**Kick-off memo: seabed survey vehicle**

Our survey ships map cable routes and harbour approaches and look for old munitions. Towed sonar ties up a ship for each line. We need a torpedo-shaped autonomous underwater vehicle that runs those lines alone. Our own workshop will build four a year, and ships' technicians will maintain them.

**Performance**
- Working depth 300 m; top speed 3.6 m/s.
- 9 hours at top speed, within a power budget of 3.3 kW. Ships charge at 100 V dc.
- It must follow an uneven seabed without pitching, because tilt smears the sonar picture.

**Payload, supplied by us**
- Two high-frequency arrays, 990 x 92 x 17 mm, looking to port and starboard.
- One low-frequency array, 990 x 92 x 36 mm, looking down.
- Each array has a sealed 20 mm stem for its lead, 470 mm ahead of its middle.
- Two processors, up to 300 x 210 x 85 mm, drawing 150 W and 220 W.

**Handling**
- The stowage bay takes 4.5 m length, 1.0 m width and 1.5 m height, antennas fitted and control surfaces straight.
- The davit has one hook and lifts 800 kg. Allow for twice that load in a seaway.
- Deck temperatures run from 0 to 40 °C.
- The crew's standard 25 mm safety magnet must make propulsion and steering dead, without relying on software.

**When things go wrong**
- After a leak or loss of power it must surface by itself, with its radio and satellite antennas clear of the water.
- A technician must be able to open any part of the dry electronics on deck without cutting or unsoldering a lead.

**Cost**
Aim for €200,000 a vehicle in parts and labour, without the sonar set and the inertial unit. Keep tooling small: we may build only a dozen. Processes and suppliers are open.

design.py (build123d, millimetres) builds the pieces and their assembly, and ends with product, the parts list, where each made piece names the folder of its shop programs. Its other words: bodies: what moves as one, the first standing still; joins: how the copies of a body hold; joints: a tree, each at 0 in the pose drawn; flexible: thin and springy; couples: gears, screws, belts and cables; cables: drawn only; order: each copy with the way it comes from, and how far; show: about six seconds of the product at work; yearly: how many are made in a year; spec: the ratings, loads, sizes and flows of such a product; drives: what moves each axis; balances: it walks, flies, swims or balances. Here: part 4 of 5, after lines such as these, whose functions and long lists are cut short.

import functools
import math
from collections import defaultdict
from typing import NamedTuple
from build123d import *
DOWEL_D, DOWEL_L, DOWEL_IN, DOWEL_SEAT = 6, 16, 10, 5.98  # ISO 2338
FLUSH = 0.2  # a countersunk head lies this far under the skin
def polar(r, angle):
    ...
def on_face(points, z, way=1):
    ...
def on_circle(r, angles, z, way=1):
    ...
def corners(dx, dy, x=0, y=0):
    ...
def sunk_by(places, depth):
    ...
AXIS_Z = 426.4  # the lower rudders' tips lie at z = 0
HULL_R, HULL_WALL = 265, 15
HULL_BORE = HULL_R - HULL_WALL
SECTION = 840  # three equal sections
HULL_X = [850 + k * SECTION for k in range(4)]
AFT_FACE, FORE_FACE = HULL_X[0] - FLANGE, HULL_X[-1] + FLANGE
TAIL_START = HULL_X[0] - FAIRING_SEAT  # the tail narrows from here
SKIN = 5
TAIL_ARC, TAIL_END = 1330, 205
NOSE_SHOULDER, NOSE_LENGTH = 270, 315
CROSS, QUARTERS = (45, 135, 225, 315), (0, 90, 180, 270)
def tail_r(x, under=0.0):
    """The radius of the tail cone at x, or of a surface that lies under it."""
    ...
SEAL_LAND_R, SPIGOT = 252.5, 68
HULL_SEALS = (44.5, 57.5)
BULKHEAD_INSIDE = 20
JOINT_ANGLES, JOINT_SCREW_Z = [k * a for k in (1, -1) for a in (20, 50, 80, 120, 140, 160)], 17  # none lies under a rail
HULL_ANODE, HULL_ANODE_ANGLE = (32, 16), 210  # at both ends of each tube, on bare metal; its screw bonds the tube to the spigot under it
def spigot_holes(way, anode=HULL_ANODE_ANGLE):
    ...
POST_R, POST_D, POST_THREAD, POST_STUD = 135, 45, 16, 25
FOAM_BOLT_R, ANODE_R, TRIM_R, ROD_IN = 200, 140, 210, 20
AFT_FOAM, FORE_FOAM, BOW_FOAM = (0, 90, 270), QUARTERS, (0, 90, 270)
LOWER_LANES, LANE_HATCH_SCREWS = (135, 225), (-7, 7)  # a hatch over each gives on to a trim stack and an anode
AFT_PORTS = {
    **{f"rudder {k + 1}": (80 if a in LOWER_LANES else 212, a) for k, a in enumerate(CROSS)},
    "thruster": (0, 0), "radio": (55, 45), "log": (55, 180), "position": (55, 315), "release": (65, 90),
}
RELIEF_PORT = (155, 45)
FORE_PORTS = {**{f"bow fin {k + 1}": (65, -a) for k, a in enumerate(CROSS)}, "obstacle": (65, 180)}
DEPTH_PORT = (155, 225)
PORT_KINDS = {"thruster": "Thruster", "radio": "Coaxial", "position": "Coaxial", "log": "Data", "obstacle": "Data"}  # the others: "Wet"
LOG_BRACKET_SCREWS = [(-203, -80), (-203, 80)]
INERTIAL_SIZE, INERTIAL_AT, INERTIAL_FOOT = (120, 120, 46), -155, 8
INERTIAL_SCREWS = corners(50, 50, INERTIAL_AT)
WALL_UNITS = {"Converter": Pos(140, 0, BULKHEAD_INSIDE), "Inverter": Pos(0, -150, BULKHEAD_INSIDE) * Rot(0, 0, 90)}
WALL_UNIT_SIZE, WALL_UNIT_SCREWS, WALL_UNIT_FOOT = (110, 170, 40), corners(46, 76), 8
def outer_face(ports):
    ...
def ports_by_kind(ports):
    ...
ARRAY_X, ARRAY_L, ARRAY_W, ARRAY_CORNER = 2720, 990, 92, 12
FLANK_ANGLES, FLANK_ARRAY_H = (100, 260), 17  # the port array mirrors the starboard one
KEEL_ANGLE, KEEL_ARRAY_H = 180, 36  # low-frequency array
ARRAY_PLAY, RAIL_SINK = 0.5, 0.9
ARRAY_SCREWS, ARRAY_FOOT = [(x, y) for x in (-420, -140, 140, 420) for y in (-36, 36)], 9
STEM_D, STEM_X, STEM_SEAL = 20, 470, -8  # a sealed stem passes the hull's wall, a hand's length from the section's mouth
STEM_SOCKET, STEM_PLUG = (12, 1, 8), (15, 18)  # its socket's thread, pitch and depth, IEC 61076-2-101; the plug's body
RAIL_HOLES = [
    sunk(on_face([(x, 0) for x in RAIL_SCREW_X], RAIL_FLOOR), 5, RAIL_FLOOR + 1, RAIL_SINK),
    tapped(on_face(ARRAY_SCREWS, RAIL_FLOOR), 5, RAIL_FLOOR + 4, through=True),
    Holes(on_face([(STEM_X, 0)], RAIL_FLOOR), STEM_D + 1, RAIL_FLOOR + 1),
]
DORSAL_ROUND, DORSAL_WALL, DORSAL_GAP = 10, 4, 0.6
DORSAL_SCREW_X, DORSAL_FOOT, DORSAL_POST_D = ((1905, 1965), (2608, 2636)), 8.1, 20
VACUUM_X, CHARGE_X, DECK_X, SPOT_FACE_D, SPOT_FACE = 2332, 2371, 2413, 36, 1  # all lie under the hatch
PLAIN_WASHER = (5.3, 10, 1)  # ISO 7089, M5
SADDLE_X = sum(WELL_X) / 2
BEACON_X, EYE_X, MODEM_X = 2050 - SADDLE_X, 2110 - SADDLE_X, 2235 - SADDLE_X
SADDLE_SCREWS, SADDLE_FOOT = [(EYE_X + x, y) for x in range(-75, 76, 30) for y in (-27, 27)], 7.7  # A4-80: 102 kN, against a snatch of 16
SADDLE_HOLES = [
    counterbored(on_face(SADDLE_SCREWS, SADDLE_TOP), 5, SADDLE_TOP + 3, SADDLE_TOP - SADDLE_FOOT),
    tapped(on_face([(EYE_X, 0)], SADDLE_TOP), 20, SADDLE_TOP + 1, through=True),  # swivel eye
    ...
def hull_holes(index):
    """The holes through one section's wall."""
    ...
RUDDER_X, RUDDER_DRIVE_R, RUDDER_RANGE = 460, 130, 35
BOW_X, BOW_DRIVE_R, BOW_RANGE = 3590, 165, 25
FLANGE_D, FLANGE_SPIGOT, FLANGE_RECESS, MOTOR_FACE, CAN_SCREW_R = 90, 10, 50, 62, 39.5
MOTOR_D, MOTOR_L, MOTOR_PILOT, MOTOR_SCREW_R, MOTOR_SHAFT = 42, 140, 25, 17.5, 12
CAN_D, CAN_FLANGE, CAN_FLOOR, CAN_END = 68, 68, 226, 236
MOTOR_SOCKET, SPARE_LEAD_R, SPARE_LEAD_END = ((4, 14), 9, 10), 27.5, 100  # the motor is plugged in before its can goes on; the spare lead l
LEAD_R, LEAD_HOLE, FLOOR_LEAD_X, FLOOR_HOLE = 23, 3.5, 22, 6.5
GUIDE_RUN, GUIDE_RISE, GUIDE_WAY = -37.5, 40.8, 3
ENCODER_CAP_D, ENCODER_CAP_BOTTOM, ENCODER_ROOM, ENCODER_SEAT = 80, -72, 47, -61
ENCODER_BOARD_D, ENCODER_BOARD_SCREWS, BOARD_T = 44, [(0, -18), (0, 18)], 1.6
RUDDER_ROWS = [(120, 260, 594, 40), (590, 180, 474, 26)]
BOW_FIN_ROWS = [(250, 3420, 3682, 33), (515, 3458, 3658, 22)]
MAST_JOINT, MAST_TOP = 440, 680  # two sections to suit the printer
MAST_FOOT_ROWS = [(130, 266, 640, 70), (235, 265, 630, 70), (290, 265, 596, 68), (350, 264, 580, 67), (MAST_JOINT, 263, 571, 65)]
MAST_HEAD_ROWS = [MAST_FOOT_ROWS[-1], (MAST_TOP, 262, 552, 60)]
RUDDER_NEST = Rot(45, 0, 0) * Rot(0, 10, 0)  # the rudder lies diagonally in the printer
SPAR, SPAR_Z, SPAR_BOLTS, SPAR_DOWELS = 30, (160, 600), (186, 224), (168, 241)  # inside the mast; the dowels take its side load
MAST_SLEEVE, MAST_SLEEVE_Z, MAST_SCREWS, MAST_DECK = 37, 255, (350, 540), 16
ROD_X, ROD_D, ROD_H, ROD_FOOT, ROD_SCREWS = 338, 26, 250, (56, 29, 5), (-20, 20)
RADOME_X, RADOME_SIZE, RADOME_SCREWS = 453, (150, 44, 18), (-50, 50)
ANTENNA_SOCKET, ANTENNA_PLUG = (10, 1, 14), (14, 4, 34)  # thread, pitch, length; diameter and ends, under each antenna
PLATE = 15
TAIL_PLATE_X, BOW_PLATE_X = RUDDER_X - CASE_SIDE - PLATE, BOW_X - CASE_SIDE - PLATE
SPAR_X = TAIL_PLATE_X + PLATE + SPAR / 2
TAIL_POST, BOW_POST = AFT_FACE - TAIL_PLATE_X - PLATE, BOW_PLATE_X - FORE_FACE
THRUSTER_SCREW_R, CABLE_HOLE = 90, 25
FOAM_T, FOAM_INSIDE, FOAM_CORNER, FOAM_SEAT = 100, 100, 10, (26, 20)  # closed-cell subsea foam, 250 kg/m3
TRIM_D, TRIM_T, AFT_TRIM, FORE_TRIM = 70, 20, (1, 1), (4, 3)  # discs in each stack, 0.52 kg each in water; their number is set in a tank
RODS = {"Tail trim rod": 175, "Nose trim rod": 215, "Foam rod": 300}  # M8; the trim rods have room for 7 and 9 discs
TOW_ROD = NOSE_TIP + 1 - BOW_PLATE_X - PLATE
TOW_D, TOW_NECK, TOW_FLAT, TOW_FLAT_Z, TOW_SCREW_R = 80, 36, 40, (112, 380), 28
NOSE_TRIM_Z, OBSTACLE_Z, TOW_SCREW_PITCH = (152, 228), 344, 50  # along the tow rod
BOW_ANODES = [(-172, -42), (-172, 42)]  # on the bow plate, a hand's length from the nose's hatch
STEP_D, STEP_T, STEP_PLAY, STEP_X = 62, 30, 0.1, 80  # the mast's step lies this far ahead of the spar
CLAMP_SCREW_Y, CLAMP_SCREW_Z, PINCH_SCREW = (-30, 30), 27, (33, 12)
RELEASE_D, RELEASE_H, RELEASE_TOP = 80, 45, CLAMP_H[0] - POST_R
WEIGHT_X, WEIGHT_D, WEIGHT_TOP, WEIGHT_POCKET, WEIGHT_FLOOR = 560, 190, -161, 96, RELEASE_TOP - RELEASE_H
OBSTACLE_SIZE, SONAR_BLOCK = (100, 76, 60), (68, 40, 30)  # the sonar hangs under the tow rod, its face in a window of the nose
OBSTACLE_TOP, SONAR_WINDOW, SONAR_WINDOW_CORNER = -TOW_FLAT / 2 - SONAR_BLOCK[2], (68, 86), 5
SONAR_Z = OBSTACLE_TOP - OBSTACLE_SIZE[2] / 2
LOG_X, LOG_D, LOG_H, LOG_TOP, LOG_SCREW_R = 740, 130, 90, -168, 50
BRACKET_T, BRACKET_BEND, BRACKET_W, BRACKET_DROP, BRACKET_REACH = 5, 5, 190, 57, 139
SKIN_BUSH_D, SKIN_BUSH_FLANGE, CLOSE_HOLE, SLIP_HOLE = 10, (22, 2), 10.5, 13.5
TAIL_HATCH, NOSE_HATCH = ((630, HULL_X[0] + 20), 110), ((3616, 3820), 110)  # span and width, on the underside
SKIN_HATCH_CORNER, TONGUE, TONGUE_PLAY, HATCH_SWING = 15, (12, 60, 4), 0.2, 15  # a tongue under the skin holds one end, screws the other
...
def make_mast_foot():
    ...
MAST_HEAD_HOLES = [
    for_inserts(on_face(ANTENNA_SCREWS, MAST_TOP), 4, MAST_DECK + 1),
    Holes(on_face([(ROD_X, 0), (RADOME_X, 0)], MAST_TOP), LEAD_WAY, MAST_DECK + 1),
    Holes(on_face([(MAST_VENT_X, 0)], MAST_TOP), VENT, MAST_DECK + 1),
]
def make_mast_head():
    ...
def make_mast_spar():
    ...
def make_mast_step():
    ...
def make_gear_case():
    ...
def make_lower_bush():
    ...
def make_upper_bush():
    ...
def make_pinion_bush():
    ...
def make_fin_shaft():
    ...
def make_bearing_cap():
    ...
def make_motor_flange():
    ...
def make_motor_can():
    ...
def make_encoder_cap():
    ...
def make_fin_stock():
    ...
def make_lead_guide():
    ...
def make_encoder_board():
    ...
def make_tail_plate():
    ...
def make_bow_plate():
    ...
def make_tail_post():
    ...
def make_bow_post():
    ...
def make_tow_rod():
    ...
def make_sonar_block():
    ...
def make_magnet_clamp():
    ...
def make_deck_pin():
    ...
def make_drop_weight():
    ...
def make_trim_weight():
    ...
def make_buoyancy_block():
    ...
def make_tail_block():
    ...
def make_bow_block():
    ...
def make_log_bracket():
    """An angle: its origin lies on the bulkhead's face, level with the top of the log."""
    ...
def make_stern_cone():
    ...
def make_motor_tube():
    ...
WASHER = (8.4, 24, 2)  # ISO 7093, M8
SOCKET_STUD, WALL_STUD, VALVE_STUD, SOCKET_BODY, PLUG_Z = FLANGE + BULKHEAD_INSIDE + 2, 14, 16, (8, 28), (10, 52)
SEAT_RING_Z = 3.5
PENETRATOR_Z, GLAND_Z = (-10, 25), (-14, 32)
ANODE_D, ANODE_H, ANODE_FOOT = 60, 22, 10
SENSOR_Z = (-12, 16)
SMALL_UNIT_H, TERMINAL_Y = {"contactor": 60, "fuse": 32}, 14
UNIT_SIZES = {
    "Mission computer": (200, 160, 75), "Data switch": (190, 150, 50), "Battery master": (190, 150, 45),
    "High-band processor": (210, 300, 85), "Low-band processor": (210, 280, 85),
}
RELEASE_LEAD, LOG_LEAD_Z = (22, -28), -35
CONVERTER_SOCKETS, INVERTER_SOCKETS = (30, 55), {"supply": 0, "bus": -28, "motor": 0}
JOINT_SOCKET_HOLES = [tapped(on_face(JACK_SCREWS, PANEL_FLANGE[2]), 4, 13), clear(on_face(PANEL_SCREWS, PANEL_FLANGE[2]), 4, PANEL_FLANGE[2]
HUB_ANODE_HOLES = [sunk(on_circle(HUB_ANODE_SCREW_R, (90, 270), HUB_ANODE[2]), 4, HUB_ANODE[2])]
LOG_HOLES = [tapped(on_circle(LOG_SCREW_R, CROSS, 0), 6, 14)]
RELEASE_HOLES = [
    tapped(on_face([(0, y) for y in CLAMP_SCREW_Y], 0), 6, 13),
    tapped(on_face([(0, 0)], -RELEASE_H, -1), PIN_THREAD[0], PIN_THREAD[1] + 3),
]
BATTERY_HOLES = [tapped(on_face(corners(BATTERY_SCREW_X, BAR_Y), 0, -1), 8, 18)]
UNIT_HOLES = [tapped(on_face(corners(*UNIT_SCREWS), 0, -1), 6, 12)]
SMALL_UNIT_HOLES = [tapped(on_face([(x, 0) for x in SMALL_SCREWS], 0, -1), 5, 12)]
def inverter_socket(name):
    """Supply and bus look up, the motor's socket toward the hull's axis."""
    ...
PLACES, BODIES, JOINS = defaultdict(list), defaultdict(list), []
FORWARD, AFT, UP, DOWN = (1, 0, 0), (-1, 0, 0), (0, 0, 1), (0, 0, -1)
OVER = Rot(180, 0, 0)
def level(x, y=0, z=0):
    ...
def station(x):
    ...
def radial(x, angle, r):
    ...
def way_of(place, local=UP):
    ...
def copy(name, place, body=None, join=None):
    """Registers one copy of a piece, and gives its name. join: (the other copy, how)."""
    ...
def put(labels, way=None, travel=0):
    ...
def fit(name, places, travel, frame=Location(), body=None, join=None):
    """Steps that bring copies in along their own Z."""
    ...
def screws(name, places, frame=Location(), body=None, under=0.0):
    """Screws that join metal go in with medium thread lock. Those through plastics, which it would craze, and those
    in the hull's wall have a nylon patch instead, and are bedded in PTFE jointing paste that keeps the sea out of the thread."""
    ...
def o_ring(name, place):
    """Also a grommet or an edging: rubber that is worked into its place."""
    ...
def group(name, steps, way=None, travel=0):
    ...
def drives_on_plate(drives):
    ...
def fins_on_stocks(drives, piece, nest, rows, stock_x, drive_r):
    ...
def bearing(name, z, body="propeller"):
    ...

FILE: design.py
def thruster():
    frame, body = station(0), "propeller"
    shaft_steps = [
        put(copy("Propeller shaft", frame, body)),
        *[put(bearing("Thrust bearing", z), AFT, 190) for z in THRUST_Z[::-1]],
        put(copy("Shaft nut", station(LOCK_NUT_Z), body), AFT, 160),
        put(copy("Seal collar", frame, body), AFT, 160),
    ]
    rotor_steps = [put(copy("Rotor hub", frame, body)), put(copy("Rotor", station(STACK_Z[0]), body, ("Rotor hub-1", "glue")), FORWARD, 100)]
    stator_steps = [put(copy("Motor tube", frame)), put(copy("Stator", frame, join=("Motor tube-1", "glue")), FORWARD, 150)]
    cap_steps = [  # the stator's own cable slides through the gland, whose nut then squeezes it
        put(copy("Front cap", frame)),
        o_ring("O-ring 156", station(TUBE_SEALS[1])),
        *fit("Thruster gland", FRONT_CAP_HOLES[3].places, 25, frame),
    ]
    seal = [copy("Seal seat", station(SEAL_Z[0])), copy("Seal head", station(SEAL_Z[1]), body, ("Propeller shaft-1", "press"))]
    seal_steps = [put(seal), o_ring("O-ring 36", station(SEAL_Z[0] + SEAT_RING_Z))]
    ports = zip(("Compensator", "Oil valve"), FRONT_CAP_HOLES[2].places)
    return [
        put(copy("Stern cone", frame)),
        o_ring("O-ring 156", station(TUBE_SEALS[0])),
        *group("seal set", seal_steps, FORWARD, 140),
        *group("shaft set", shaft_steps, FORWARD, 220),
        put(copy("Bearing retainer", frame), FORWARD, 180),
        *screws("Cap screw M5x16", RETAINER_HOLES[0].places, frame),
        *fit("Rotor key", [Location(key_place(*SHAFT_KEYS[1]))], 20, frame, body),
        *group("rotor set", rotor_steps, FORWARD, 150),
        put(copy("Rotor circlip", station(STACK_Z[1]), body), FORWARD, 50),
        put(bearing("Front bearing", FRONT_BEARING_Z), FORWARD, 25),
        *group("stator set", stator_steps, FORWARD, 165),
        *group("front cap set", cap_steps, FORWARD, 35),
        *screws("Cap screw M8x160", FRONT_CAP_HOLES[0].places, frame, under=TIE_SEAT),
        *[step for piece, port in ports for step in fit(piece, [port], 25, frame)],
        *fit("Oil valve", OIL_PORT.places, 65, frame),
    ]


def stern():
    frame, body = station(0), "propeller"
    carrier_steps = [put(copy("Duct carrier", frame)), put(bearing("Wet bearing", WET_BEARING_Z), FORWARD, 25)]
    vanes = copy("Exit vanes", frame)
    vane_steps = [put(vanes), *fit("Insert M5", sunk_by(VANE_HOLES[0].places, FLUSH), 15, frame, join=(vanes, "press"))]
    anode = on_face([(0, 0)], HUB_ANODE_SEAT, -1)
    propeller_steps = [
        put(copy("Propeller", frame, body)),
        *fit("Hub anode", anode, 15, frame, body),
        *screws("Sunk screw M4x16", HUB_ANODE_HOLES[0].places, frame * anode[0], body, FLUSH),
    ]
    return [
        *group("carrier set", carrier_steps, AFT, 80),
        *screws("Sunk screw M6x35", CARRIER_HOLES[0].places, frame, under=FLUSH),
        *fit("Propeller key", [Location(key_place(*SHAFT_KEYS[0]))], 15, frame, body),
        *group("propeller set", propeller_steps, AFT, 55),
        put(copy("Propeller washer", frame, body), AFT, 10),
        *fit("Lock washer", on_face([(0, 0)], WASHER_Z, -1), 10, frame, body),
        *screws("Cap screw M8x25", on_face([(0, 0)], WASHER_Z, -1), frame, body, -LOCK_WASHER[2]),
        put(copy("Duct", frame), AFT, 110),
        *screws("Painted screw M5x35", DUCT_HOLES[1].places, frame, under=DUCT_SINK),
        *group("vane set", vane_steps, AFT, 35),
        *screws("Painted screw M5x25", DUCT_HOLES[0].places, frame, under=DUCT_SINK),
    ]


def spigot(frame, holder, way=1):
    """The O-rings and rack dowels of one spigot."""
    dowels = sunk_by(spigot_holes(way)[1].places, DOWEL_IN)
    return [*[o_ring("Hull O-ring", frame * Pos(0, 0, way * z)) for z in HULL_SEALS], *fit("Dowel", dowels, 20, frame, join=(holder, "press"))]


def connectors(half, ports, travel, frame):
    return [step for kind, places in ports_by_kind(ports).items() for step in fit(f"{kind} {half}", places, travel, frame)]


def anodes(places, frame):
    return fit("Anode", places, 15, frame) + screws("Cap screw M8x25", places, frame, under=-ANODE_FOOT)


def bulkhead(name, frame, ports, fitting, port):
    holder = copy(name, frame)
    return [put(holder), *spigot(frame, holder), *connectors("socket", ports, 66, frame), *fit(fitting, outer_face([port]), 66, frame)]


def rack_x(index):
    return HULL_X[index] + SPIGOT


def tray_place(index, x=0, y=0, z=0):
    return level(rack_x(index) + FRAME_T + x, y, TRAY_TOP + z)


TRAY_UNITS = [
    {"Battery master": UNIT_X[1]},
    dict(zip(("Mission computer", "Data switch"), UNIT_X)),
    dict(zip(("High-band processor", "Low-band processor"), UNIT_X)),
]
CHARGE_CONTACTOR_AT, CHARGE_FUSE_AT = CONTACTOR_AT[1], FUSE_AT["Standby fuse"]  # on the middle tray, in the same holes
SWITCHGEAR = [
    [*(("Contactor", at) for at in CONTACTOR_AT), *FUSE_AT.items()],
    [("Contactor", CHARGE_CONTACTOR_AT), ("Charge fuse", CHARGE_FUSE_AT)],
    [],
]


def on_tray(name, frame, holes, screw):
    return [put(copy(name, frame), UP, 15), *screws(screw, holes[0].places, frame, under=-TRAY_T)]


def board_on_tray(name, frame):
    feet = on_face(corners(*BOARD_SCREWS), 0)
    return [
        *fit("Standoff", feet, 12, frame),
        *fit("Nut M3", [foot * Pos(0, 0, -TRAY_T) * OVER for foot in feet], 10, frame),
        put(copy(name, frame * Pos(0, 0, STANDOFF)), UP, 15),
        *screws("Pan screw M3x6", feet, frame, under=-STANDOFF - BOARD_T),
    ]


def rack_ends(index):
    """Both frames, each with its Z pointing out of the rack."""
    return station(rack_x(index) + FRAME_T) * OVER, station(rack_x(index) + RACK - FRAME_T)


def panel_place(index):
    return rack_ends(index)[1] * Pos(PANEL_Z, 0, FRAME_T)


def joint_plug(index):
    """It hangs on the leads of the next rack or of the fore bulkhead, which stands off on their loops meanwhile."""
    place = panel_place(index) * Pos(0, 0, PANEL_FLANGE[2])
    return fit("Joint plug", [place], 90) + fit("Jack screw", on_face(JACK_SCREWS, PANEL_PLUG), 80, place)


def frame_set(name, end, shoe):
    probe = FRAME_HOLES[2].places
    return [
        put(copy(name, end)),
        *fit(shoe, on_circle(SHOE_R, SHOE_ANGLES, 0, -1), 15, end),
        *screws("Sunk screw M6x20", FRAME_HOLES[4].places, end, under=FLUSH),
        *fit("Leak sensor", probe, 15, end),
        *screws("Cap screw M4x16", probe, end, under=-PROBE_SIZE[1]),
    ]


def rack(index):
    inside, (aft, fore) = rack_x(index) + FRAME_T, rack_ends(index)
    tray = copy("Tray", tray_place(index))
    tray_steps = [
        put(tray),
        *fit("Clinch nut", [p * OVER for p in sunk_by(TRAY_NUTS.places, TRAY_T)], 12, tray_place(index), join=(tray, "press")),
        *board_on_tray("Section board", tray_place(index, *SECTION_BOARD_AT)),
    ]
    for name, unit_x in TRAY_UNITS[index].items():
        tray_steps += on_tray(name, tray_place(index, unit_x), UNIT_HOLES, "Cap screw M6x12")
    if index == 0:
        tray_steps += board_on_tray("Switch board", tray_place(0, *SWITCH_BOARD_AT))
    for name, at in SWITCHGEAR[index]:
        tray_steps += on_tray(name, tray_place(index, *at), SMALL_UNIT_HOLES, "Cap screw M5x12")
    if index == 2:
        blower = tray_place(index, *BLOWER_AT)
        tray_steps += [put(copy("Blower", blower), UP, 15), *screws("Cap screw M4x45", on_face(BLOWER_SCREWS, BLOWER_SIZE[2]), blower)]
        tray_steps += fit("Lock nut M4", on_face(BLOWER_SCREWS, -TRAY_T, -1), 15, blower)
    rail_screws, tray_screws = (on_face(points, FRAME_T) for _, points in FRAME_SCREW_HOLES)
    shoe = "Rack shoe" if index else "Aft shoe"
    steps = [
        *frame_set("Rack frame", aft, shoe),
        put([copy("Battery rail", level(inside, y, BAR_Z)) for y in (-BAR_Y, BAR_Y)], FORWARD, 40),
        *screws("Cap screw M8x25", rail_screws, aft),
        *group(f"fore frame {index + 1}", frame_set("Plug frame", fore, shoe), FORWARD, 40),
        *screws("Cap screw M8x25", rail_screws, fore),
    ]
    for battery_x in BATTERY_BAYS[index]:
        frame = level(inside + battery_x, 0, BATTERY_BOTTOM)
        steps += [put(copy("Battery", frame), UP, 450), *screws("Cap screw M8x40", BATTERY_HOLES[0].places, frame, under=-BAR)]
    steps += group(f"tray {index + 1}", tray_steps, UP, 260)
    steps += screws("Cap screw M6x16", tray_screws, aft) + screws("Cap screw M6x16", tray_screws, fore)
    steps += [o_ring(name, end) for end, upper in ((aft, "Upper edging"), (fore, "Hand edging")) for name in ("Bilge edging", "Lower edging", upper)]
    steps += fit("Joint socket", [panel_place(index)], 35) + screws("Cap screw M4x12", JOINT_SOCKET_HOLES[1].places, panel_place(index))
    return steps + fit("Reed switch", on_face([REED_AT] * (index == 1), 0, -1), 20, fore)


def by_path(name, place, *moves):
    """One copy that leaves its place by several straight moves."""
    return put(copy(name, place)) | {"path": [[round(v, 2) for v in move] for move in moves]}

def rack_screws(index):
    """Each comes in from the side, ahead of the aft frame."""
    places = [rack_ends(index)[0] * hole for hole in FRAME_HOLES[3].places]
    return [by_path("Cap screw M6x20", place, (25, 0, 0), (0, place.position.Y / 2, (place.position.Z - AXIS_Z) / 2)) for place in places]


def stem_plug(frame, inward):
    """It comes in at the section's mouth, and through a window of the rack's fore frame."""
    place = frame * Pos(0, 0, -HULL_WALL) * OVER
    return by_path("Stem plug", place, Vector(way_of(place)) * inward, (SECTION / 2, 0, 0))


def arrays():
    steps = []
    for name, angle in (*(("Flank array", a) for a in FLANK_ANGLES), ("Keel array", KEEL_ANGLE)):
        frame = radial(ARRAY_X, angle, HULL_R)
        array_steps = [put(copy(name, frame)), o_ring("O-ring 16", frame * Pos(STEM_X, 0, STEM_SEAL))]
        steps += [
            put(copy("Array rail", frame), way_of(frame), 20),
            *screws("Sunk screw M5x14", RAIL_HOLES[0].places, frame, under=RAIL_SINK),
            *group(f"array at {angle}", array_steps, way_of(frame), 50),
            *screws("Cap screw M5x16", RAIL_HOLES[1].places, frame, under=-ARRAY_FOOT),
            stem_plug(frame * Pos(STEM_X, 0, 0), 44),
        ]
    return steps


def crown():
    frame = level(SADDLE_X, 0, HULL_R)
    modem = frame * Pos(MODEM_X, 0, 0)
    return [
        put(copy("Lifting saddle", frame), UP, 20),  # the modem's stem locates it before it is screwed down
        *group("modem set", [put(copy("Acoustic modem", modem)), o_ring("O-ring 16", modem * Pos(0, 0, STEM_SEAL))], UP, 60),
        *screws("Cap screw M5x16", on_face(SADDLE_SCREWS, SADDLE_FOOT), frame),
        stem_plug(modem, 120),
        put(copy("Deck socket", level(DECK_X, 0, HULL_R - SPOT_FACE)), UP, 20),
        stem_plug(level(DECK_X, 0, HULL_R), 120),
        put(copy("Charging socket", level(CHARGE_X, 0, HULL_R - SPOT_FACE)), UP, 20),
        put(copy("Vacuum port", level(VACUUM_X, 0, HULL_R - SPOT_FACE)), UP, 20),
    ]


def pressure_hull():
    """Each rack is screwed to the spigot behind it and wired in the open. Then its section slides over it,
    and what passes that section's wall is fitted and plugged in through the open mouth.
    The battery's terminals stay dead until the key plug goes in."""
    aft, fore = station(HULL_X[0]), station(HULL_X[-1]) * OVER
    steps = [
        *bulkhead("Aft bulkhead", aft, AFT_PORTS, "Relief valve", RELIEF_PORT),
        *anodes(outer_face((ANODE_R, a) for a in LOWER_LANES), aft),
        put(copy("Inertial unit", aft * Pos(INERTIAL_AT, 0, BULKHEAD_INSIDE)), FORWARD, 70),
        *screws("Cap screw M6x20", on_face(INERTIAL_SCREWS, BULKHEAD_INSIDE + INERTIAL_FOOT), aft),
    ]
    for name, place in WALL_UNITS.items():
        steps += [put(copy(name, aft * place), FORWARD, 70), *screws("Cap screw M6x20", on_face(WALL_UNIT_SCREWS, WALL_UNIT_FOOT), aft * place)]
    for index, (name, fittings) in enumerate((("Aft hull", list), ("Middle hull", crown), ("Forward hull", arrays))):
        frame, joint = station(HULL_X[index]), hull_holes(index)[0].places
        steps += group(f"rack {index + 1}", rack(index), FORWARD, 40) + rack_screws(index)
        steps += [put(copy(name, frame), FORWARD, SECTION), *screws("Painted screw M8x25", joint[: len(JOINT_ANGLES)], frame, under=FLUSH)]
        steps += fittings() + joint_plug(index)
        if index < 2:
            end = station(HULL_X[index + 1])
            ring = copy("Joint ring", end)
            steps += group(f"ring {index + 1}", [put(ring), *spigot(end, ring, -1), *spigot(end, ring)], FORWARD, 90)
        else:
            steps += group("fore bulkhead set", bulkhead("Fore bulkhead", fore, FORE_PORTS, "Depth sensor", DEPTH_PORT), FORWARD, 90)
        steps += screws("Painted screw M8x25", joint[len(JOINT_ANGLES) :], frame, under=FLUSH)
        seats = hull_holes(index)[1].places
        steps += fit("Hull anode", seats, 15, frame) + screws("Sunk screw M8x40", seats, frame, under=FLUSH - HULL_ANODE[1])
    return steps


def posts(name, frame):
    """frame lies on a bulkhead's wet face, Z pointing away from the hull."""
    feet = [Rot(0, 0, a) * Pos(POST_R, 0, 0) for a in QUARTERS]
    return fit("Post stud", sunk_by(feet, -POST_STUD), 30, frame) + fit(name, feet, 30, frame)


def rods(name, feet, frame):
    """They are set in strong thread lock, so that a lock nut comes off without its rod."""
    holder = "Tow rod-1" if name == "Nose trim rod" else "Aft bulkhead-1"
    return fit(name, sunk_by(feet, ROD_IN - RODS[name]), 30, frame, join=(holder, "glue"))


def foam(frame, angles, layers, kind, screw=None):
    """Layers of blocks, the last of this kind, held down by screws, or by rods and nuts where no screw is long enough."""
    feet = [Rot(0, 0, a) * p for a in angles for p in on_face(kind.screws, 0)]
    steps = [] if screw else rods("Foam rod", feet, frame)
    for k, name in enumerate(layers):
        steps += fit(name, [Rot(0, 0, a) * Pos(0, 0, k * FOAM_T) for a in angles], TAIL_POST, frame)
    seats = sunk_by(feet, FOAM_SEAT[1] - (len(layers) - 1) * FOAM_T - kind.thickness)
    heads = sunk_by(seats, -WASHER[2])
    return steps + fit("Large washer", seats, 30, frame) + (screws(screw, heads, frame) if screw else fit("Lock nut M8", heads, 30, frame))


def trim(rod, feet, stacks, frame):
    """Two stacks at each end set buoyancy, pitch and list; each comes off its rod through a hatch."""
    steps = rods(rod, feet, frame)
    for k in range(max(stacks)):
        steps += fit("Trim weight", [foot * Pos(0, 0, k * TRIM_T) for foot, n in zip(feet, stacks) if k < n], RODS[rod] - ROD_IN - k * TRIM_T + 2, frame)
    return steps + fit("Lock nut M8", [foot * Pos(0, 0, n * TRIM_T) for foot, n in zip(feet, stacks)], RODS[rod] - min(stacks) * TRIM_T, frame)


def bushed_screws(holes, frame):
    return fit("Fairing bush", holes.places, 15, frame) + screws("Painted screw M5x14", holes.places, frame, under=FLUSH - SKIN_BUSH_FLANGE[1])


def strap_set(name, x, angle):
    frame = radial(0, angle, 0)
    strap, seats = copy(name, frame), on_skin(x, STRAP_SCREW_Y) + NOSE_HATCH_SCREWS * ((name, x, angle) == NOSE_STRAPS[1])
    steps = [put(strap), *fit("Insert M5", sunk_by(seats, SKIN + FLUSH), 15, frame, join=(strap, "press"))]
    return group(f"{name.lower()} at {angle}", steps, way_of(frame, DOWN), 30)


def fairing_halves(end, frame, holes, straps):
    """The starboard half carries the straps, and the port half slides on over them."""
    flange, small_end, seam, *_ = holes(-1)
    half = [put(copy(f"Starboard {end} fairing", frame)), *[step for strap in straps for step in strap_set(*strap)], *bushed_screws(seam, frame)]
    steps = group(f"starboard {end} half", half, (0, -1, 0), 320) + bushed_screws(small_end, frame) + bushed_screws(flange, frame)
    flange, small_end, seam, *_ = holes(1)
    steps.append(put(copy(f"Port {end} fairing", frame), (0, 1, 0), 280))
    return steps + [step for pattern in (small_end, flange, seam) for step in bushed_screws(pattern, frame)]


def swung_hatch(name, angle, edge, slope, way, places):
    """Its tongue goes under the skin at edge, (x, r), and it swings shut; way: 1 if it reaches forward from there, -1 if aft."""
    frame, (along, out) = radial(0, angle, 0), polar(1, slope + HATCH_SWING)
    swing = {"at": list(radial(edge[0], angle, edge[1]).position), "axis": list(way_of(frame, (0, -way, 0))), "angle": HATCH_SWING}
    step = put(copy(name, frame), way_of(frame, (way * along, 0, out)), 80) | {"turn": swing}
    return [step, *screws("Painted screw M5x12", places, frame, under=FAIRING_SINK)]


RUDDERS = {f"rudder {k + 1}": radial(RUDDER_X, a, RUDDER_DRIVE_R) for k, a in enumerate(CROSS)}
BOW_FINS = {f"bow fin {k + 1}": radial(BOW_X, a, BOW_DRIVE_R) for k, a in enumerate(CROSS)}


def wet_plugs(ports, inner, frame):
    """They hang on slack leads, and are mated while the lanes are open. The inner ones come in through a lane, over the axis."""
    lane, steps = Vector(way_of(radial(0, LOWER_LANES[1], 0))) * (HULL_R + 60), []
    for name in inner:
        place = frame * outer_face([ports[name]])[0]
        moves = [Vector(way_of(place)) * 34, Vector(0, 0, AXIS_Z - place.position.Z), lane]
        steps.append(by_path(f"{PORT_KINDS[name]} plug", place, *[move for move in moves if move.length > 1]))
    return steps + connectors("plug", {name: port for name, port in ports.items() if name not in inner}, 30, frame)


def tail():
    plate, log, bracket = station(TAIL_PLATE_X), level(LOG_X, 0, LOG_TOP), level(AFT_FACE, 0, LOG_TOP)
    bolts = on_face([(z, 0) for z in SPAR_BOLTS], 0, -1)
    wall, spar, magnet = station(AFT_FACE) * OVER, level(SPAR_X), level(WEIGHT_X, 0, RELEASE_TOP)
    clamp = station(WEIGHT_X - CLAMP_SCREW_Z) * Pos(-POST_R, 0, 0)
    spar_steps = [put(copy("Mast spar", spar)), *fit("Dowel", sunk_by(SPAR_HOLES[2].places, DOWEL_IN), 20, spar, join=("Mast spar-1", "press"))]
    unit_steps = [
        put(copy("Tail plate", plate)),
        *drives_on_plate(RUDDERS),
        *group("thruster", thruster(), AFT, 190),
        *screws("Cap screw M8x30", on_circle(THRUSTER_SCREW_R, QUARTERS, PLATE), plate),
        *group("spar set", spar_steps, FORWARD, 30),
        *screws("Cap screw M8x30", bolts, plate),
    ]
    log_steps = [
        put(copy("Log bracket", bracket)),
        put(copy("Doppler log", log), DOWN, 70),
        *screws("Cap screw M6x16", LOG_HOLES[0].places, log, under=-BRACKET_T),
    ]
    edge = TAIL_HATCH[0][0]
    slope = math.degrees(math.asin((TAIL_START - edge) / TAIL_ARC))
    return [
        *posts("Tail post", wall),
        put(copy("Magnet clamp", clamp, join=("Tail post-3", "clamp")), AFT, 190),
        *screws("Cap screw M8x60", PINCH_PLACE, clamp),
        put(copy("Release magnet", magnet), DOWN, 60),
        *screws("Cap screw M6x80", CLAMP_HOLES[0].places, clamp),
        *foam(wall, AFT_FOAM, ("Buoyancy block", "Buoyancy block", "Tail block"), TAIL_BLOCK),
        put(copy("Mast step", station(SPAR_X + STEP_X - STEP_T / 2) * Pos(POST_R, 0, 0)), AFT, 130),
        *group("tail unit", unit_steps, AFT, 340),
        *screws("Cap screw M16x40", on_circle(POST_R, QUARTERS, 0, -1), plate),
        *screws("Cap screw M8x35", SPAR_HOLES[3].places, spar),
        *wet_plugs(AFT_PORTS, ("log", "thruster"), station(HULL_X[0])),
        *group("log set", log_steps, DOWN, 120),
        *screws("Cap screw M8x20", on_face(LOG_BRACKET_SCREWS, -BRACKET_T, -1), station(AFT_FACE)),
        *trim("Tail trim rod", on_circle(TRIM_R, LOWER_LANES, 0), AFT_TRIM, wall),
        *fairing_halves("tail", level(0), tail_fairing_holes, TAIL_STRAPS),
        *[step for lane in LOWER_LANES for step in swung_hatch("Tail hatch", lane, (edge, tail_r(edge)), slope, 1, TAIL_HATCH_SCREWS)],
        put(copy("Drop weight", level(WEIGHT_X), join=("Release magnet-1", "magnet")), DOWN, 120),
        *fit("Deck pin", RELEASE_HOLES[1].places, 60, magnet),
    ]


def nose():
    plate, rod, sonar_x = station(BOW_PLATE_X), station(BOW_PLATE_X + PLATE), BOW_PLATE_X + PLATE + OBSTACLE_Z
    rod_steps = [
        put(copy("Tow rod", rod)),
        *fit("Dowel", sunk_by(TOW_ROD_HOLES[2].places, DOWEL_IN), 20, rod, join=("Tow rod-1", "press")),
        put(copy("Sonar block", level(sonar_x, 0, OBSTACLE_TOP + SONAR_BLOCK[2] / 2)), DOWN, 30),
        put(copy("Obstacle sonar", level(sonar_x, 0, OBSTACLE_TOP) * OVER), DOWN, 30),
        *screws("Cap screw M6x80", TOW_ROD_HOLES[1].places, rod),
    ]
    unit_steps = [
        put(copy("Bow plate", plate)),
        *[o_ring("Plate grommet", plate * Pos(*polar(*port))) for port in FORE_PORTS.values()],
        *drives_on_plate(BOW_FINS),
        *group("tow rod set", rod_steps, FORWARD, 330),
        *screws("Cap screw M12x40", on_circle(TOW_SCREW_R, CROSS, 0, -1), plate),
        *anodes(on_face(BOW_ANODES, PLATE), plate),
    ]
    edge = NOSE_HATCH[0][1]
    bend = math.asin((edge - HULL_X[-1] - NOSE_SHOULDER) / NOSE_LENGTH)
    slope = math.degrees(math.atan(HULL_R / NOSE_LENGTH * math.tan(bend)))
    return [
        *posts("Bow post", station(FORE_FACE)),
        *foam(station(FORE_FACE), FORE_FOAM, ["Buoyancy block"], WALL_BLOCK, "Cap screw M8x100"),
        *group("bow unit", unit_steps, FORWARD, 40),
        *screws("Cap screw M16x40", on_circle(POST_R, QUARTERS, PLATE), plate),
        *wet_plugs(FORE_PORTS, ("obstacle",), station(HULL_X[-1]) * OVER),
        *foam(rod, BOW_FOAM, ["Bow block"] * 2, BOW_BLOCK, "Cap screw M8x200"),
        *trim("Nose trim rod", TOW_ROD_HOLES[5].places, FORE_TRIM, rod),
        *fairing_halves("nose", station(HULL_X[-1]), nose_holes, NOSE_STRAPS),
        *swung_hatch("Nose hatch", 180, (edge, HULL_R * math.cos(bend)), slope, -1, NOSE_HATCH_SCREWS),
        *fit("Tow eye", [Pos(0, 0, TOW_ROD)], 35, rod),
    ]


def dorsal():
    frame = level(SADDLE_X, 0, HULL_R)
    eye = frame * SADDLE_HOLES[1].places[0] * Rot(0, 0, 90)  # a shackle's pin passes along the well
    feet = on_face([(x, 0) for x in sum(DORSAL_SCREW_X, ())], HULL_R + DORSAL_FOOT)
    steps = [
        put(copy("Dorsal well", level(0)), UP, 120),
        *fit("Washer M5", sunk_by(SADDLE_HOLES[4].places, -DORSAL_WALL), 60, frame),
        *screws("Cap screw M5x16", SADDLE_HOLES[4].places, frame, under=-DORSAL_WALL - PLAIN_WASHER[2]),
        put([copy("Lifting swivel", eye), copy("Lifting eye", eye)], UP, 80),
        *fit("Beacon", SADDLE_HOLES[3].places, 65, frame),
        put([copy("Dorsal tail", level(0)), copy("Dorsal nose", level(0))], UP, 100),
        *fit("Washer M5", feet, 100, level(0)),
        *screws("Cap screw M5x16", feet, level(0), under=-PLAIN_WASHER[2]),
    ]
    for seat, holder in zip(HATCH_INSERTS, ("Dorsal well-1", "Dorsal nose-1")):
        steps += fit("Insert M4", sunk_by(seat.places, FLUSH), 15, level(0), join=(holder, "press"))
    return steps + [
        put([copy(name, level(x, 0, HULL_R - SPOT_FACE)) for name, x in (("Dummy plug", CHARGE_X), ("Key plug", DECK_X))], UP, 100),
        put(copy("Service hatch", level(0)), UP, 110),
        *screws("Sunk screw M4x12", HATCH_HOLES[0].places, level(0), under=FLUSH),
    ]


def antenna(name, frame, screw, screw_x, foot):
    steps = [put(copy(name, frame)), put(copy("Antenna plug", frame), DOWN, 15)]
    return group(f"{name.lower()} set", steps, UP, 45) + screws(screw, on_face([(x, 0) for x in screw_x], foot), frame, under=FLUSH)


def mast():
    frame = level(0)
    return [  # the antennas' leads stand up through the tail's notch, and the mast is lowered over them
        put(copy("Mast foot", frame), UP, 480),
        *screws("Orange screw M5x25", mast_screws(MAST_FOOT_ROWS, MAST_SCREWS[0]), frame, under=FIN_SINK),
        put(copy("Mast head", frame), UP, 180),
        *screws("Orange screw M5x25", mast_screws(MAST_HEAD_ROWS, MAST_SCREWS[1]), frame, under=FIN_SINK),
        *fit("Insert M4", sunk_by(MAST_HEAD_HOLES[0].places, FLUSH), 12, frame, join=("Mast head-1", "press")),
        *antenna("Rod antenna", level(ROD_X, 0, MAST_TOP), "Sunk screw M4x12", ROD_SCREWS, ROD_FOOT[2]),
        *antenna("Radome", level(RADOME_X, 0, MAST_TOP), "Sunk screw M4x30", RADOME_SCREWS, RADOME_SIZE[2]),
    ]


ORDER = [
    *pressure_hull(), *tail(), *nose(), *dorsal(), *mast(),
    *fins_on_stocks(RUDDERS, "Rudder", RUDDER_NEST, RUDDER_ROWS, RUDDER_X, RUDDER_DRIVE_R),
    *fins_on_stocks(BOW_FINS, "Bow fin", Location(), BOW_FIN_ROWS, BOW_X, BOW_DRIVE_R),
    *stern(),
]

# ================================================================ cables
# Points are measured from the hull's axis.

POWER, FEED, TRUNK, SIGNAL, WET = "orange rubber", "red rubber", "grey rubber", "blue rubber", "black rubber"
FEED_RUN, SIGNAL_RUN, TRUNK_RUN, LANE = 180, 190, 158, 90
LOW_RUN, POCKET_X = 70, rack_x(0) - 9  # under the converter, behind the first frame
PROBE_RUN, KEEL_RUN = -195, -205  # along the bilge
SERVICE_LOOP, LOOP_ROOM, FORE_LOOP, FORE_LOOP_WIDTH = -40, 102, -175, 45  # with these a joint opens 300, and its plug is in reach
HAND_RUN, FLANK_RUN = 120, (160, 70)
# Row and column of each lead in the joints' connectors: power to port, signals to starboard
WAYS = {
    "battery": (0, 0), "charge": (0, 1), "middle feed": (0, 2), "forward feed": (0, 3), "trunk": (0, 4), "reed": (0, 5), "key": (0, 6), "cells": (0, 7),
    "computer feed": (1, 0), "high feed": (1, 1), "low feed": (1, 2), "position": (1, 3), "log": (1, 4), "radio": (1, 5), "inertial": (1, 6),
    "obstacle": (1, 4), "high data": (1, 6), "low data": (1, 7),
    "bow fin 1": (0, 5), "bow fin 2": (0, 4), "bow fin 3": (0, 3), "bow fin 4": (0, 2), "depth": (0, 7),
}
AFT_STUDS, FORE_STUDS = AFT_FACE + SOCKET_STUD, FORE_FACE - SOCKET_STUD
AFT_PLUGS, FORE_PLUGS = AFT_FACE - PLUG_Z[1], FORE_FACE + PLUG_Z[1]


def cable(d, finish, points):
    """A cable along straight legs, with bends of three diameters."""
    points = [Vector(p) + Vector(0, 0, AXIS_Z) for p in points]
    ways = [(b - a).normalized() for a, b in zip(points, points[1:])]
    through = [(points[0], ways[0])]
    for corner, before, after in zip(points[1:], ways, ways[1:]):
        tangent = 3.05 * d * math.tan(math.radians(before.get_angle(after)) / 2)
        through += [(corner - before * tangent, before), (corner + after * tangent, after)] * (tangent > 0.1)
    through.append((points[-1], ways[-1]))
    return {"d": d, "finish": finish, "through": [["hull", [round(v, 2) for v in p], [round(v, 4) for v in w]] for p, w in through]}


def spot(place, *local):
    return tuple((place * Pos(*local)).position - Vector(0, 0, AXIS_Z))


def around(x, r, angle):
    return spot(radial(x, angle, r), 0, 0, 0)


def unit(name, along, across):
    index = next(k for k, names in enumerate(TRAY_UNITS) if name in names)
    x = TRAY_UNITS[index][name]
    return spot(tray_place(index), x + along * UNIT_SOCKETS[0], across * UNIT_SOCKETS[1], UNIT_SIZES[name][2] + SOCKET_H)


def terminal(at, kind, side, index=0):
    return spot(tray_place(index, *at), 0, side * TERMINAL_Y, SMALL_UNIT_H[kind] + SOCKET_H)


def fuse_terminal(name, side):
    return terminal(FUSE_AT[f"{name} fuse"], "fuse", side)


def coil_lead(start, at, index=0):
    x, y, z = spot(tray_place(index, *at), 0, -32, 50)
    return cable(3, FEED, [*rise(start, z), (x, y - 25, z), (x, y, z)])


def section_plug(index, name):
    return spot(tray_place(index, *SECTION_BOARD_AT), *SECTION_PLUGS[name], STANDOFF + BOARD_T + PLUG_H)


def switch_plug(name):
    return spot(tray_place(0, *SWITCH_BOARD_AT), *SWITCH_PLUGS[name], STANDOFF + BOARD_T + PLUG_H)


def rise(point, run):
    return [point, (point[0], point[1], run)]


def arch(d, finish, start, end, run):
    return cable(d, finish, rise(start, run) + rise(end, run)[::-1])


def off_converter(up, across, run):
    lid = station(HULL_X[0]) * WALL_UNITS["Converter"] * Pos(0, 0, WALL_UNIT_SIZE[2] + SOCKET_H)
    x, y, z = spot(lid, up * CONVERTER_SOCKETS[0], -across * CONVERTER_SOCKETS[1], 0)
    return [(x, y, z), (x + 40, y, z), (x + 140, y, run)]


def from_converter(d, finish, up, across, end, run):
    return cable(d, finish, off_converter(up, across, run) + rise(end, run)[::-1])


def inverter_plug(name):
    return spot(station(HULL_X[0]) * WALL_UNITS["Inverter"] * inverter_socket(name), 0, 0, SOCKET_H)


def from_inverter(d, finish, name, end, run):
    x, y, z = inverter_plug(name)
    over = z + 3.1 * d
    return cable(d, finish, [(x, y, z), (x, y, over), (x + 70, y, over), (x + 150, LANE, run), *rise(end, run)[::-1]])


def into_pocket(run, y, z=LOW_RUN):
    """From the hull's crown down to the first frame's upper window."""
    return [(POCKET_X + 150, y, run), (POCKET_X + 45, y, z)]


def to_aft_port(run, name):
    """The way of a socket's own tail, which is plugged in on the aft rack."""
    x, y, z = around(AFT_STUDS, *AFT_PORTS[name])
    if z > LOW_RUN:
        return [*into_pocket(run, y, z), (x, y, z)]
    return [*into_pocket(run, y), (POCKET_X, y, LOW_RUN), (POCKET_X, y, z), (x, y, z)]


def contact(index, way, z):
    """Where a lead enters a rack's socket, or leaves its plug."""
    row, column = ((k - (count - 1) / 2) * pitch for k, count, pitch in zip(WAYS[way], PANEL_WAYS, PANEL_PITCH))
    return spot(panel_place(index), row, column, z)


def way_run(way):
    return contact(0, way, 0)[2]


def to_socket(d, index, way):
    x, y, z = contact(index, way, -PANEL_BACK)
    return [(x - 3.1 * d, y, z), (x, y, z)]


def from_plug(d, index, way):
    """Out of a rack's plug, and through a service loop in the joint ring."""
    x, y, z = contact(index, way, PANEL_FLANGE[2] + PANEL_PLUG)
    down, width = 3.1 * d, 6.2 * d
    along = min(width, LOOP_ROOM - down)
    up = x + down + along, y + math.sqrt(width**2 - along**2)
    return [(x, y, z), (x + down, y, z), (x + down, y, SERVICE_LOOP), (*up, SERVICE_LOOP), (*up, z)]


def parted(d, finish, way, aft, fore):
    """The lengths of a lead between sections, parted at each joint. An end is a plug on a tray, or a list of points."""
    points = aft if isinstance(aft, list) else rise(aft, way_run(way))
    end = fore if isinstance(fore, list) else rise(fore, way_run(way))[::-1]
    lengths = []
    for index in [k for k, x in enumerate(HULL_X[1:-1]) if points[0][0] < x < end[-1][0]]:
        lengths.append(cable(d, finish, points + to_socket(d, index, way)))
        points = from_plug(d, index, way)
    return [*lengths, cable(d, finish, points + end)]


def to_fore_port(d, finish, way, start, port):
    """A lead to the forward rack's socket; and the bulkhead fitting's own tail, which hangs in a loop from that socket's plug."""
    x, y, z = around(FORE_STUDS, port[0], -port[1])
    plug, turn_down = from_plug(d, 2, way)[:2]
    rising, lane = x - 3.1 * d, y - math.copysign(FORE_LOOP_WIDTH, y)
    tail = [plug, turn_down, (turn_down[0], lane, FORE_LOOP), (rising, y, FORE_LOOP), (rising, y, z), (x, y, z)]
    return [*parted(d, finish, way, start, to_socket(d, 2, way)), cable(d, finish, tail)]


def battery_chain(d, finish, way, side):
    """From the battery master to each module in turn: power to port (1), data and enable to starboard (-1)."""
    y, z = BATTERY_SIZE[1] / 2 + SOCKET_H, BATTERY_BOTTOM + BATTERY_SOCKET[1]
    bow, run = side * (y + 3.2 * d), way_run(way)

    def stub(x):
        return [(x, side * y, z), (x, bow, z)]

    def riser(x):
        return [*stub(x), (x, bow, FLANK_RUN[1]), (x, side * FLANK_RUN[0], run)]

    sockets = [rack_x(i) + FRAME_T + x + k * BATTERY_SOCKET[0] for i, bays in enumerate(BATTERY_BAYS) for x in bays for k in (-1, 1)]
    leads = [cable(d, finish, riser(sockets[0]) + rise(unit("Battery master", 1, side), run)[::-1])]
    for a, b in zip(sockets[1::2], sockets[2::2]):
        ends = riser if any(a < x < b for x in HULL_X) else stub
        leads += parted(d, finish, way, ends(a), ends(b)[::-1])
    return leads


def frame_leads(index):
    """Both probes' leads pass the fore frame's bilge window, and come back through its upper one."""
    outside, leads = rack_x(index) + RACK + 12, []
    for k, (end, y) in enumerate(zip(rack_ends(index), (30, 15))):
        probe = spot(end, PROBE_Z[1], 0, -PROBE_SIZE[1] / 2)
        plug = section_plug(index, f"leak {k + 1}")
        leads.append(cable(3, TRUNK, [*rise(probe, PROBE_RUN), (outside, y, PROBE_RUN), (outside, y, HAND_RUN), *rise(plug, HAND_RUN)[::-1]]))
    return leads

def dry_cables():
    main, drive = CONTACTOR_AT
    stem_x, stem_r = ARRAY_X + STEM_X, HULL_BORE - STEM_PLUG[1]
    inertial = (HULL_X[0] + BULKHEAD_INSIDE + 25, -20, INERTIAL_AT + 53)
    blower = spot(tray_place(2, *BLOWER_AT), 40, -BLOWER_SIZE[1] / 2, BLOWER_SIZE[2] / 2)
    modem, keel = (SADDLE_X + MODEM_X, 0, stem_r), around(stem_x, stem_r, KEEL_ANGLE)
    keel_x, keel_y = rack_x(2) + RACK + 14, -30
    charge_z = HULL_R - SPOT_FACE - WALL_STUD
    x, y, z = inverter_plug("motor")
    deck, reed = (DECK_X, 0, stem_r), spot(rack_ends(1)[1], *REED_AT, -SENSOR_Z[1])
    cables = [
        *battery_chain(12, POWER, "battery", 1),
        *battery_chain(5, TRUNK, "cells", -1),
        arch(12, POWER, unit("Battery master", 1, 0), fuse_terminal("Main", -1), 147),
        arch(5, TRUNK, unit("Battery master", 0, -1), section_plug(0, "back"), 135),
        *parted(3, TRUNK, "key", unit("Battery master", -1, -1), (DECK_X, -4, stem_r)),
        *parted(4, TRUNK, "reed", switch_plug("reed"), [(CHARGE_X - 60, -45, way_run("reed")), (reed[0] - 13, -45, reed[2]), (reed[0] - 13, 0, reed[2]), reed]),
        arch(12, POWER, fuse_terminal("Main", 1), terminal(main, "contactor", -1), TRUNK_RUN),
        arch(12, POWER, terminal(main, "contactor", 1), terminal(drive, "contactor", 1), TRUNK_RUN),
        from_inverter(12, POWER, "supply", terminal(drive, "contactor", -1), FEED_RUN),
        cable(12, POWER, [(x, y, z), (x, y - 12, z), (POCKET_X, 49, z), (POCKET_X, 0, 0), (AFT_STUDS, 0, 0)]),
        arch(8, POWER, terminal(main, "contactor", 1), fuse_terminal("Converter", 1), 147),
        from_converter(8, POWER, -1, 1, fuse_terminal("Converter", -1), 130),
        arch(4, POWER, fuse_terminal("Main", 1), fuse_terminal("Standby", 1), 115),
        from_converter(4, POWER, -1, 0, fuse_terminal("Standby", -1), 146),
        *parted(12, POWER, "charge", fuse_terminal("Main", 1), terminal(CHARGE_FUSE_AT, "fuse", -1, 1)),
        arch(10, POWER, terminal(CHARGE_FUSE_AT, "fuse", 1, 1), terminal(CHARGE_CONTACTOR_AT, "contactor", 1, 1), TRUNK_RUN),
        arch(10, POWER, terminal(CHARGE_CONTACTOR_AT, "contactor", -1, 1), (CHARGE_X - 2, 0, charge_z), SIGNAL_RUN),
        coil_lead((CHARGE_X + 5, 0, charge_z), CHARGE_CONTACTOR_AT, 1),
        *[coil_lead(switch_plug(f"coil {k + 1}"), at) for k, at in enumerate(CONTACTOR_AT)],
        from_converter(4, FEED, -1, -1, switch_plug("supply"), 120),
        from_converter(8, FEED, 0, -1, section_plug(0, "supply"), 147),
        arch(4, TRUNK, switch_plug("link"), section_plug(0, "link"), 110),
        from_inverter(4, TRUNK, "bus", section_plug(0, "bus"), TRUNK_RUN),
        arch(4, TRUNK, unit("Mission computer", 1, -1), section_plug(1, "bus"), TRUNK_RUN),
        arch(5, FEED, section_plug(1, "load 7"), unit("Data switch", 1, 1), 135),
        cable(4, FEED, [*rise(section_plug(2, "load 5"), 105), *rise((blower[0], blower[1] - 30, blower[2]), 105)[::-1], blower]),
        arch(6, SIGNAL, unit("Data switch", -1, 0), unit("Mission computer", 1, 0), TRUNK_RUN),
        *parted(6, SIGNAL, "high data", unit("Data switch", 0, -1), unit("High-band processor", -1, -1)),
        *parted(6, SIGNAL, "low data", unit("Data switch", 1, -1), unit("Low-band processor", -1, -1)),
        *parted(6, SIGNAL, "inertial", rise(inertial, LOW_RUN) + into_pocket(way_run("inertial"), inertial[1])[::-1], unit("Data switch", -1, -1)),
        arch(6, SIGNAL, modem, unit("Data switch", 1, 0), SIGNAL_RUN),
        arch(6, SIGNAL, deck, unit("Data switch", -1, 1), SIGNAL_RUN + 10),
        *parted(6, SIGNAL, "log", to_aft_port(way_run("log"), "log")[::-1], unit("Data switch", 0, 0)),
        *parted(5, SIGNAL, "radio", to_aft_port(way_run("radio"), "radio")[::-1], unit("Mission computer", -1, -1)),
        *parted(5, SIGNAL, "position", to_aft_port(way_run("position"), "position")[::-1], unit("Mission computer", -1, 0)),
        cable(5, FEED, rise(switch_plug("release"), TRUNK_RUN) + to_aft_port(TRUNK_RUN, "release")),
        *to_fore_port(6, SIGNAL, "obstacle", unit("Data switch", 0, 1), FORE_PORTS["obstacle"]),
        *to_fore_port(5, TRUNK, "depth", section_plug(2, "load 6"), DEPTH_PORT),
        cable(8, SIGNAL, [
            *rise(keel, KEEL_RUN), (keel_x, keel_y, KEEL_RUN), (keel_x, keel_y, HAND_RUN), (keel_x - 110, keel_y, HAND_RUN),
            (keel_x - 200, keel_y, FEED_RUN), *rise(unit("Low-band processor", 1, 0), FEED_RUN)[::-1],
        ]),
    ]
    for d, way, socket, end in (
        (8, "middle feed", (1, -1), section_plug(1, "supply")),
        (8, "forward feed", (1, 0), section_plug(2, "supply")),
        (6, "computer feed", (0, 1), unit("Mission computer", -1, 1)),
        (6, "high feed", (1, 1), unit("High-band processor", -1, 1)),
        (6, "low feed", (0, 0), unit("Low-band processor", -1, 1)),
    ):
        cables += parted(d, FEED, way, off_converter(*socket, way_run(way)), end)
    for index in range(3):
        cables += frame_leads(index)
    for index in range(2):
        cables += parted(5, TRUNK, "trunk", section_plug(index, "onward"), section_plug(index + 1, "back"))
    for k, (rudder, bow_fin) in enumerate(zip(RUDDERS, BOW_FINS)):
        cables.append(cable(6, TRUNK, rise(section_plug(0, f"load {k + 1}"), TRUNK_RUN) + to_aft_port(TRUNK_RUN, rudder)))
        cables += to_fore_port(6, TRUNK, bow_fin, section_plug(2, f"load {k + 1}"), FORE_PORTS[bow_fin])
    for side, angle in zip((-1, 1), FLANK_ANGLES):
        inner = around(stem_x, stem_r - 27, angle)
        socket = unit("High-band processor", 0, side)
        cables.append(cable(8, SIGNAL, [around(stem_x, stem_r, angle), inner, (stem_x, inner[1], 110), (socket[0], side * 130, 174), *rise(socket, 174)[::-1]]))
    return cables


def wet_cables():
    can_end = CAN_END + PENETRATOR_Z[1]
    rod_x = BOW_PLATE_X + PLATE
    thruster_x, log_z = FRONT_CAP_TOP + GLAND_Z[1], LOG_TOP + LOG_LEAD_Z
    log_port, release = (around(AFT_PLUGS, *AFT_PORTS[name]) for name in ("log", "release"))
    log, log_bend = ((LOG_X + x, y) for x, y in (polar(LOG_D / 2 + out, 210) for out in (0, 25)))
    magnet, sonar_x = (WEIGHT_X + RELEASE_LEAD[0], RELEASE_LEAD[1]), rod_x + OBSTACLE_Z - OBSTACLE_SIZE[0] / 2
    obstacle, past_trim = around(FORE_PLUGS, *FORE_PORTS["obstacle"]), TRIM_D / 2 + 6
    windings = STACK_Z[1] + END_TURNS - 8
    cables = [
        cable(16, WET, [(thruster_x, 0, -THRUSTER_PORT_R), (600, 0, -THRUSTER_PORT_R), (700, 0, 0), (AFT_PLUGS, 0, 0)]),
        *[
            cable(d, finish, [(x, y, -WINDING[0] / 2), (x, y, z), (FRONT_CAP_TOP + GLAND_Z[0], y, z)])
            for d, finish, x, y, z in (*((3, POWER, windings, y, -THRUSTER_PORT_R) for y in (-3.5, 0, 3.5)), (2, TRUNK, windings - 4, 0, 4 - THRUSTER_PORT_R))
        ],
        cable(6, WET, [(*log, log_z), (*log_bend, log_z), (*log_bend, -140), (log_bend[0], *log_port[1:]), log_port]),
        cable(6, WET, [
            (sonar_x, 0, SONAR_Z), (sonar_x - 20, 0, SONAR_Z), (sonar_x - 20, past_trim, SONAR_Z), (3650, past_trim, SONAR_Z),
            (3570, *obstacle[1:]), obstacle,
        ]),
        cable(6, WET, [(*magnet, RELEASE_TOP), (*magnet, -70), (620, -45, 0), (660, -75, 30), (700, *release[1:]), release]),
    ]
    for side, port, plug_x in ((-1, "radio", ROD_X), (1, "position", RADOME_X)):  # coaxial, ahead of the spar, with a bow of slack in the mast's head
        end, x, y = around(AFT_PLUGS, *AFT_PORTS[port]), SPAR_X + MAST_SLEEVE / 2 + 5, side * 8
        head = [*rise((plug_x, 0, MAST_TOP - ANTENNA_PLUG[2]), 630), (x, y, 612), (x, y, 570), (510, y, 520), (x, y, 470)]
        past_knee = [(x, y, 300), (488, side * 11, 250), (488, side * 13, 212), (500, side * 42, 188), (521, side * 38, 165), (520, side * 30, 80)]
        cables.append(cable(5, WET, [*head, *past_knee, (600, *end[1:]), end]))
    for angle, rudder, bow_fin in zip(CROSS, RUDDERS, BOW_FINS):
        x, r = RUDDER_X + can_end, AFT_PORTS[rudder][0]  # the lead lies in a Z beside its can, so that the plug backs off freely
        aside = math.copysign(48 if angle in LOWER_LANES else 30, angle - 180), (RUDDER_DRIVE_R + r) / 2
        slack = [(x, 0, RUDDER_DRIVE_R), (x + 30, 0, RUDDER_DRIVE_R), (x + 30, *aside), (x - 40, *aside), (x - 40, 0, r), (AFT_PLUGS, 0, r)]
        cables.append(cable(8, WET, [spot(radial(0, angle, 0), *p) for p in slack]))
        x, r = BOW_X + can_end, FORE_PORTS[bow_fin][0]
        cables.append(cable(8, WET, [around(*p, angle) for p in ((x, BOW_DRIVE_R), (x + 26, BOW_DRIVE_R), (x + 26, r), (FORE_PLUGS, r))]))
    rear, plug_z = MOTOR_FACE + MOTOR_L, ENCODER_SEAT + BOARD_T + 1.4
    encoder_lead = [
        (ENCODER_MOUTH, plug_z), (FLOOR_LEAD_X, plug_z), (FLOOR_LEAD_X, GUIDE_RUN), (GUIDE_RISE, GUIDE_RUN), (GUIDE_RISE, -LEAD_R),
        (rear + 8, -LEAD_R), (rear + 8, -10), (rear, -10),
    ]
    bend, socket_x, (up, across) = CAN_FLOOR - 12.3, rear + 5, polar(SPARE_LEAD_R, 54)
    motor_lead = [
        (CAN_FLOOR, 0, 0), (bend, 0, 0), (bend, across, up), (SPARE_LEAD_END, across, up), (SPARE_LEAD_END, 0, SPARE_LEAD_R),
        (socket_x, 0, SPARE_LEAD_R), (socket_x, 0, MOTOR_SOCKET[0][1]),
    ]
    for frame in (*RUDDERS.values(), *BOW_FINS.values()):
        cables.append(cable(2, TRUNK, [spot(frame, x, 0, z) for x, z in encoder_lead]))
        cables.append(cable(4, FEED, [spot(frame, *point) for point in motor_lead]))
    return cables


def copies(name, piece):
    return [place * piece for place in PLACES[name]]


if __name__ == "__main__":
    assembly = Compound(children=[
        *copies("Aft hull", make_aft_hull()),  # Aft hull
        *copies("Middle hull", make_middle_hull()),  # Middle hull
        *copies("Forward hull", make_forward_hull()),  # Forward hull
        *copies("Joint ring", make_joint_ring()),  # Joint ring
        *copies("Aft bulkhead", make_aft_bulkhead()),  # Aft bulkhead
        *copies("Fore bulkhead", make_fore_bulkhead()),  # Fore bulkhead
        *copies("Starboard nose fairing", make_starboard_nose_fairing()),  # Starboard nose fairing
        *copies("Port nose fairing", make_port_nose_fairing()),  # Port nose fairing
        *copies("Starboard tail fairing", make_starboard_tail_fairing()),  # Starboard tail fairing
        *copies("Port tail fairing", make_port_tail_fairing()),  # Port tail fairing
        *copies("Tail hatch", make_tail_hatch()),  # Tail hatch
        *copies("Nose hatch", make_nose_hatch()),  # Nose hatch
        *copies("Crown strap", make_crown_strap()),  # Crown strap
        *copies("Keel strap", make_keel_strap()),  # Keel strap
        *copies("Nose strap", make_nose_strap()),  # Nose strap
        *copies("Fairing bush", make_fairing_bush()),  # Fairing bush
        *copies("Dorsal tail", make_dorsal_tail()),  # Dorsal tail
        *copies("Dorsal well", make_dorsal_well()),  # Dorsal well
        *copies("Dorsal nose", make_dorsal_nose()),  # Dorsal nose
        *copies("Service hatch", make_service_hatch()),  # Service hatch
        *copies("Lifting saddle", make_lifting_saddle()),  # Lifting saddle
        *copies("Array rail", make_array_rail()),  # Array rail
        *copies("Rudder", make_rudder()),  # Rudder
        *copies("Bow fin", make_bow_fin()),  # Bow fin
        *copies("Mast foot", make_mast_foot()),  # Mast foot
        *copies("Mast head", make_mast_head()),  # Mast head
        *copies("Mast spar", make_mast_spar()),  # Mast spar
        *copies("Mast step", make_mast_step()),  # Mast step
        *copies("Gear case", make_gear_case()),  # Gear case
        *copies("Lower bush", make_lower_bush()),  # Lower bush
        *copies("Upper bush", make_upper_bush()),  # Upper bush
        *copies("Pinion bush", make_pinion_bush()),  # Pinion bush
        *copies("Fin shaft", make_fin_shaft()),  # Fin shaft
        *copies("Bearing cap", make_bearing_cap()),  # Bearing cap
        *copies("Motor flange", make_motor_flange()),  # Motor flange
        *copies("Motor can", make_motor_can()),  # Motor can
        *copies("Encoder cap", make_encoder_cap()),  # Encoder cap
        *copies("Fin stock", make_fin_stock()),  # Fin stock
        *copies("Lead guide", make_lead_guide()),  # Lead guide
        *copies("Encoder board", make_encoder_board()),  # Encoder board
        *copies("Tail plate", make_tail_plate()),  # Tail plate
        *copies("Bow plate", make_bow_plate()),  # Bow plate
        *copies("Tail post", make_tail_post()),  # Tail post
        *copies("Bow post", make_bow_post()),  # Bow post
        *copies("Tow rod", make_tow_rod()),  # Tow rod
        *copies("Sonar block", make_sonar_block()),  # Sonar block
        *copies("Drop weight", make_drop_weight()),  # Drop weight
        *copies("Magnet clamp", make_magnet_clamp()),  # Magnet clamp
        *copies("Deck pin", make_deck_pin()),  # Deck pin
        *copies("Trim weight", make_trim_weight()),  # Trim weight
        *copies("Buoyancy block", make_buoyancy_block()),  # Buoyancy block
        *copies("Tail block", make_tail_block()),  # Tail block
        *copies("Bow block", make_bow_block()),  # Bow block
        *copies("Log bracket", make_log_bracket()),  # Log bracket
        *copies("Stern cone", make_stern_cone()),  # Stern cone
        *copies("Motor tube", make_motor_tube()),  # Motor tube
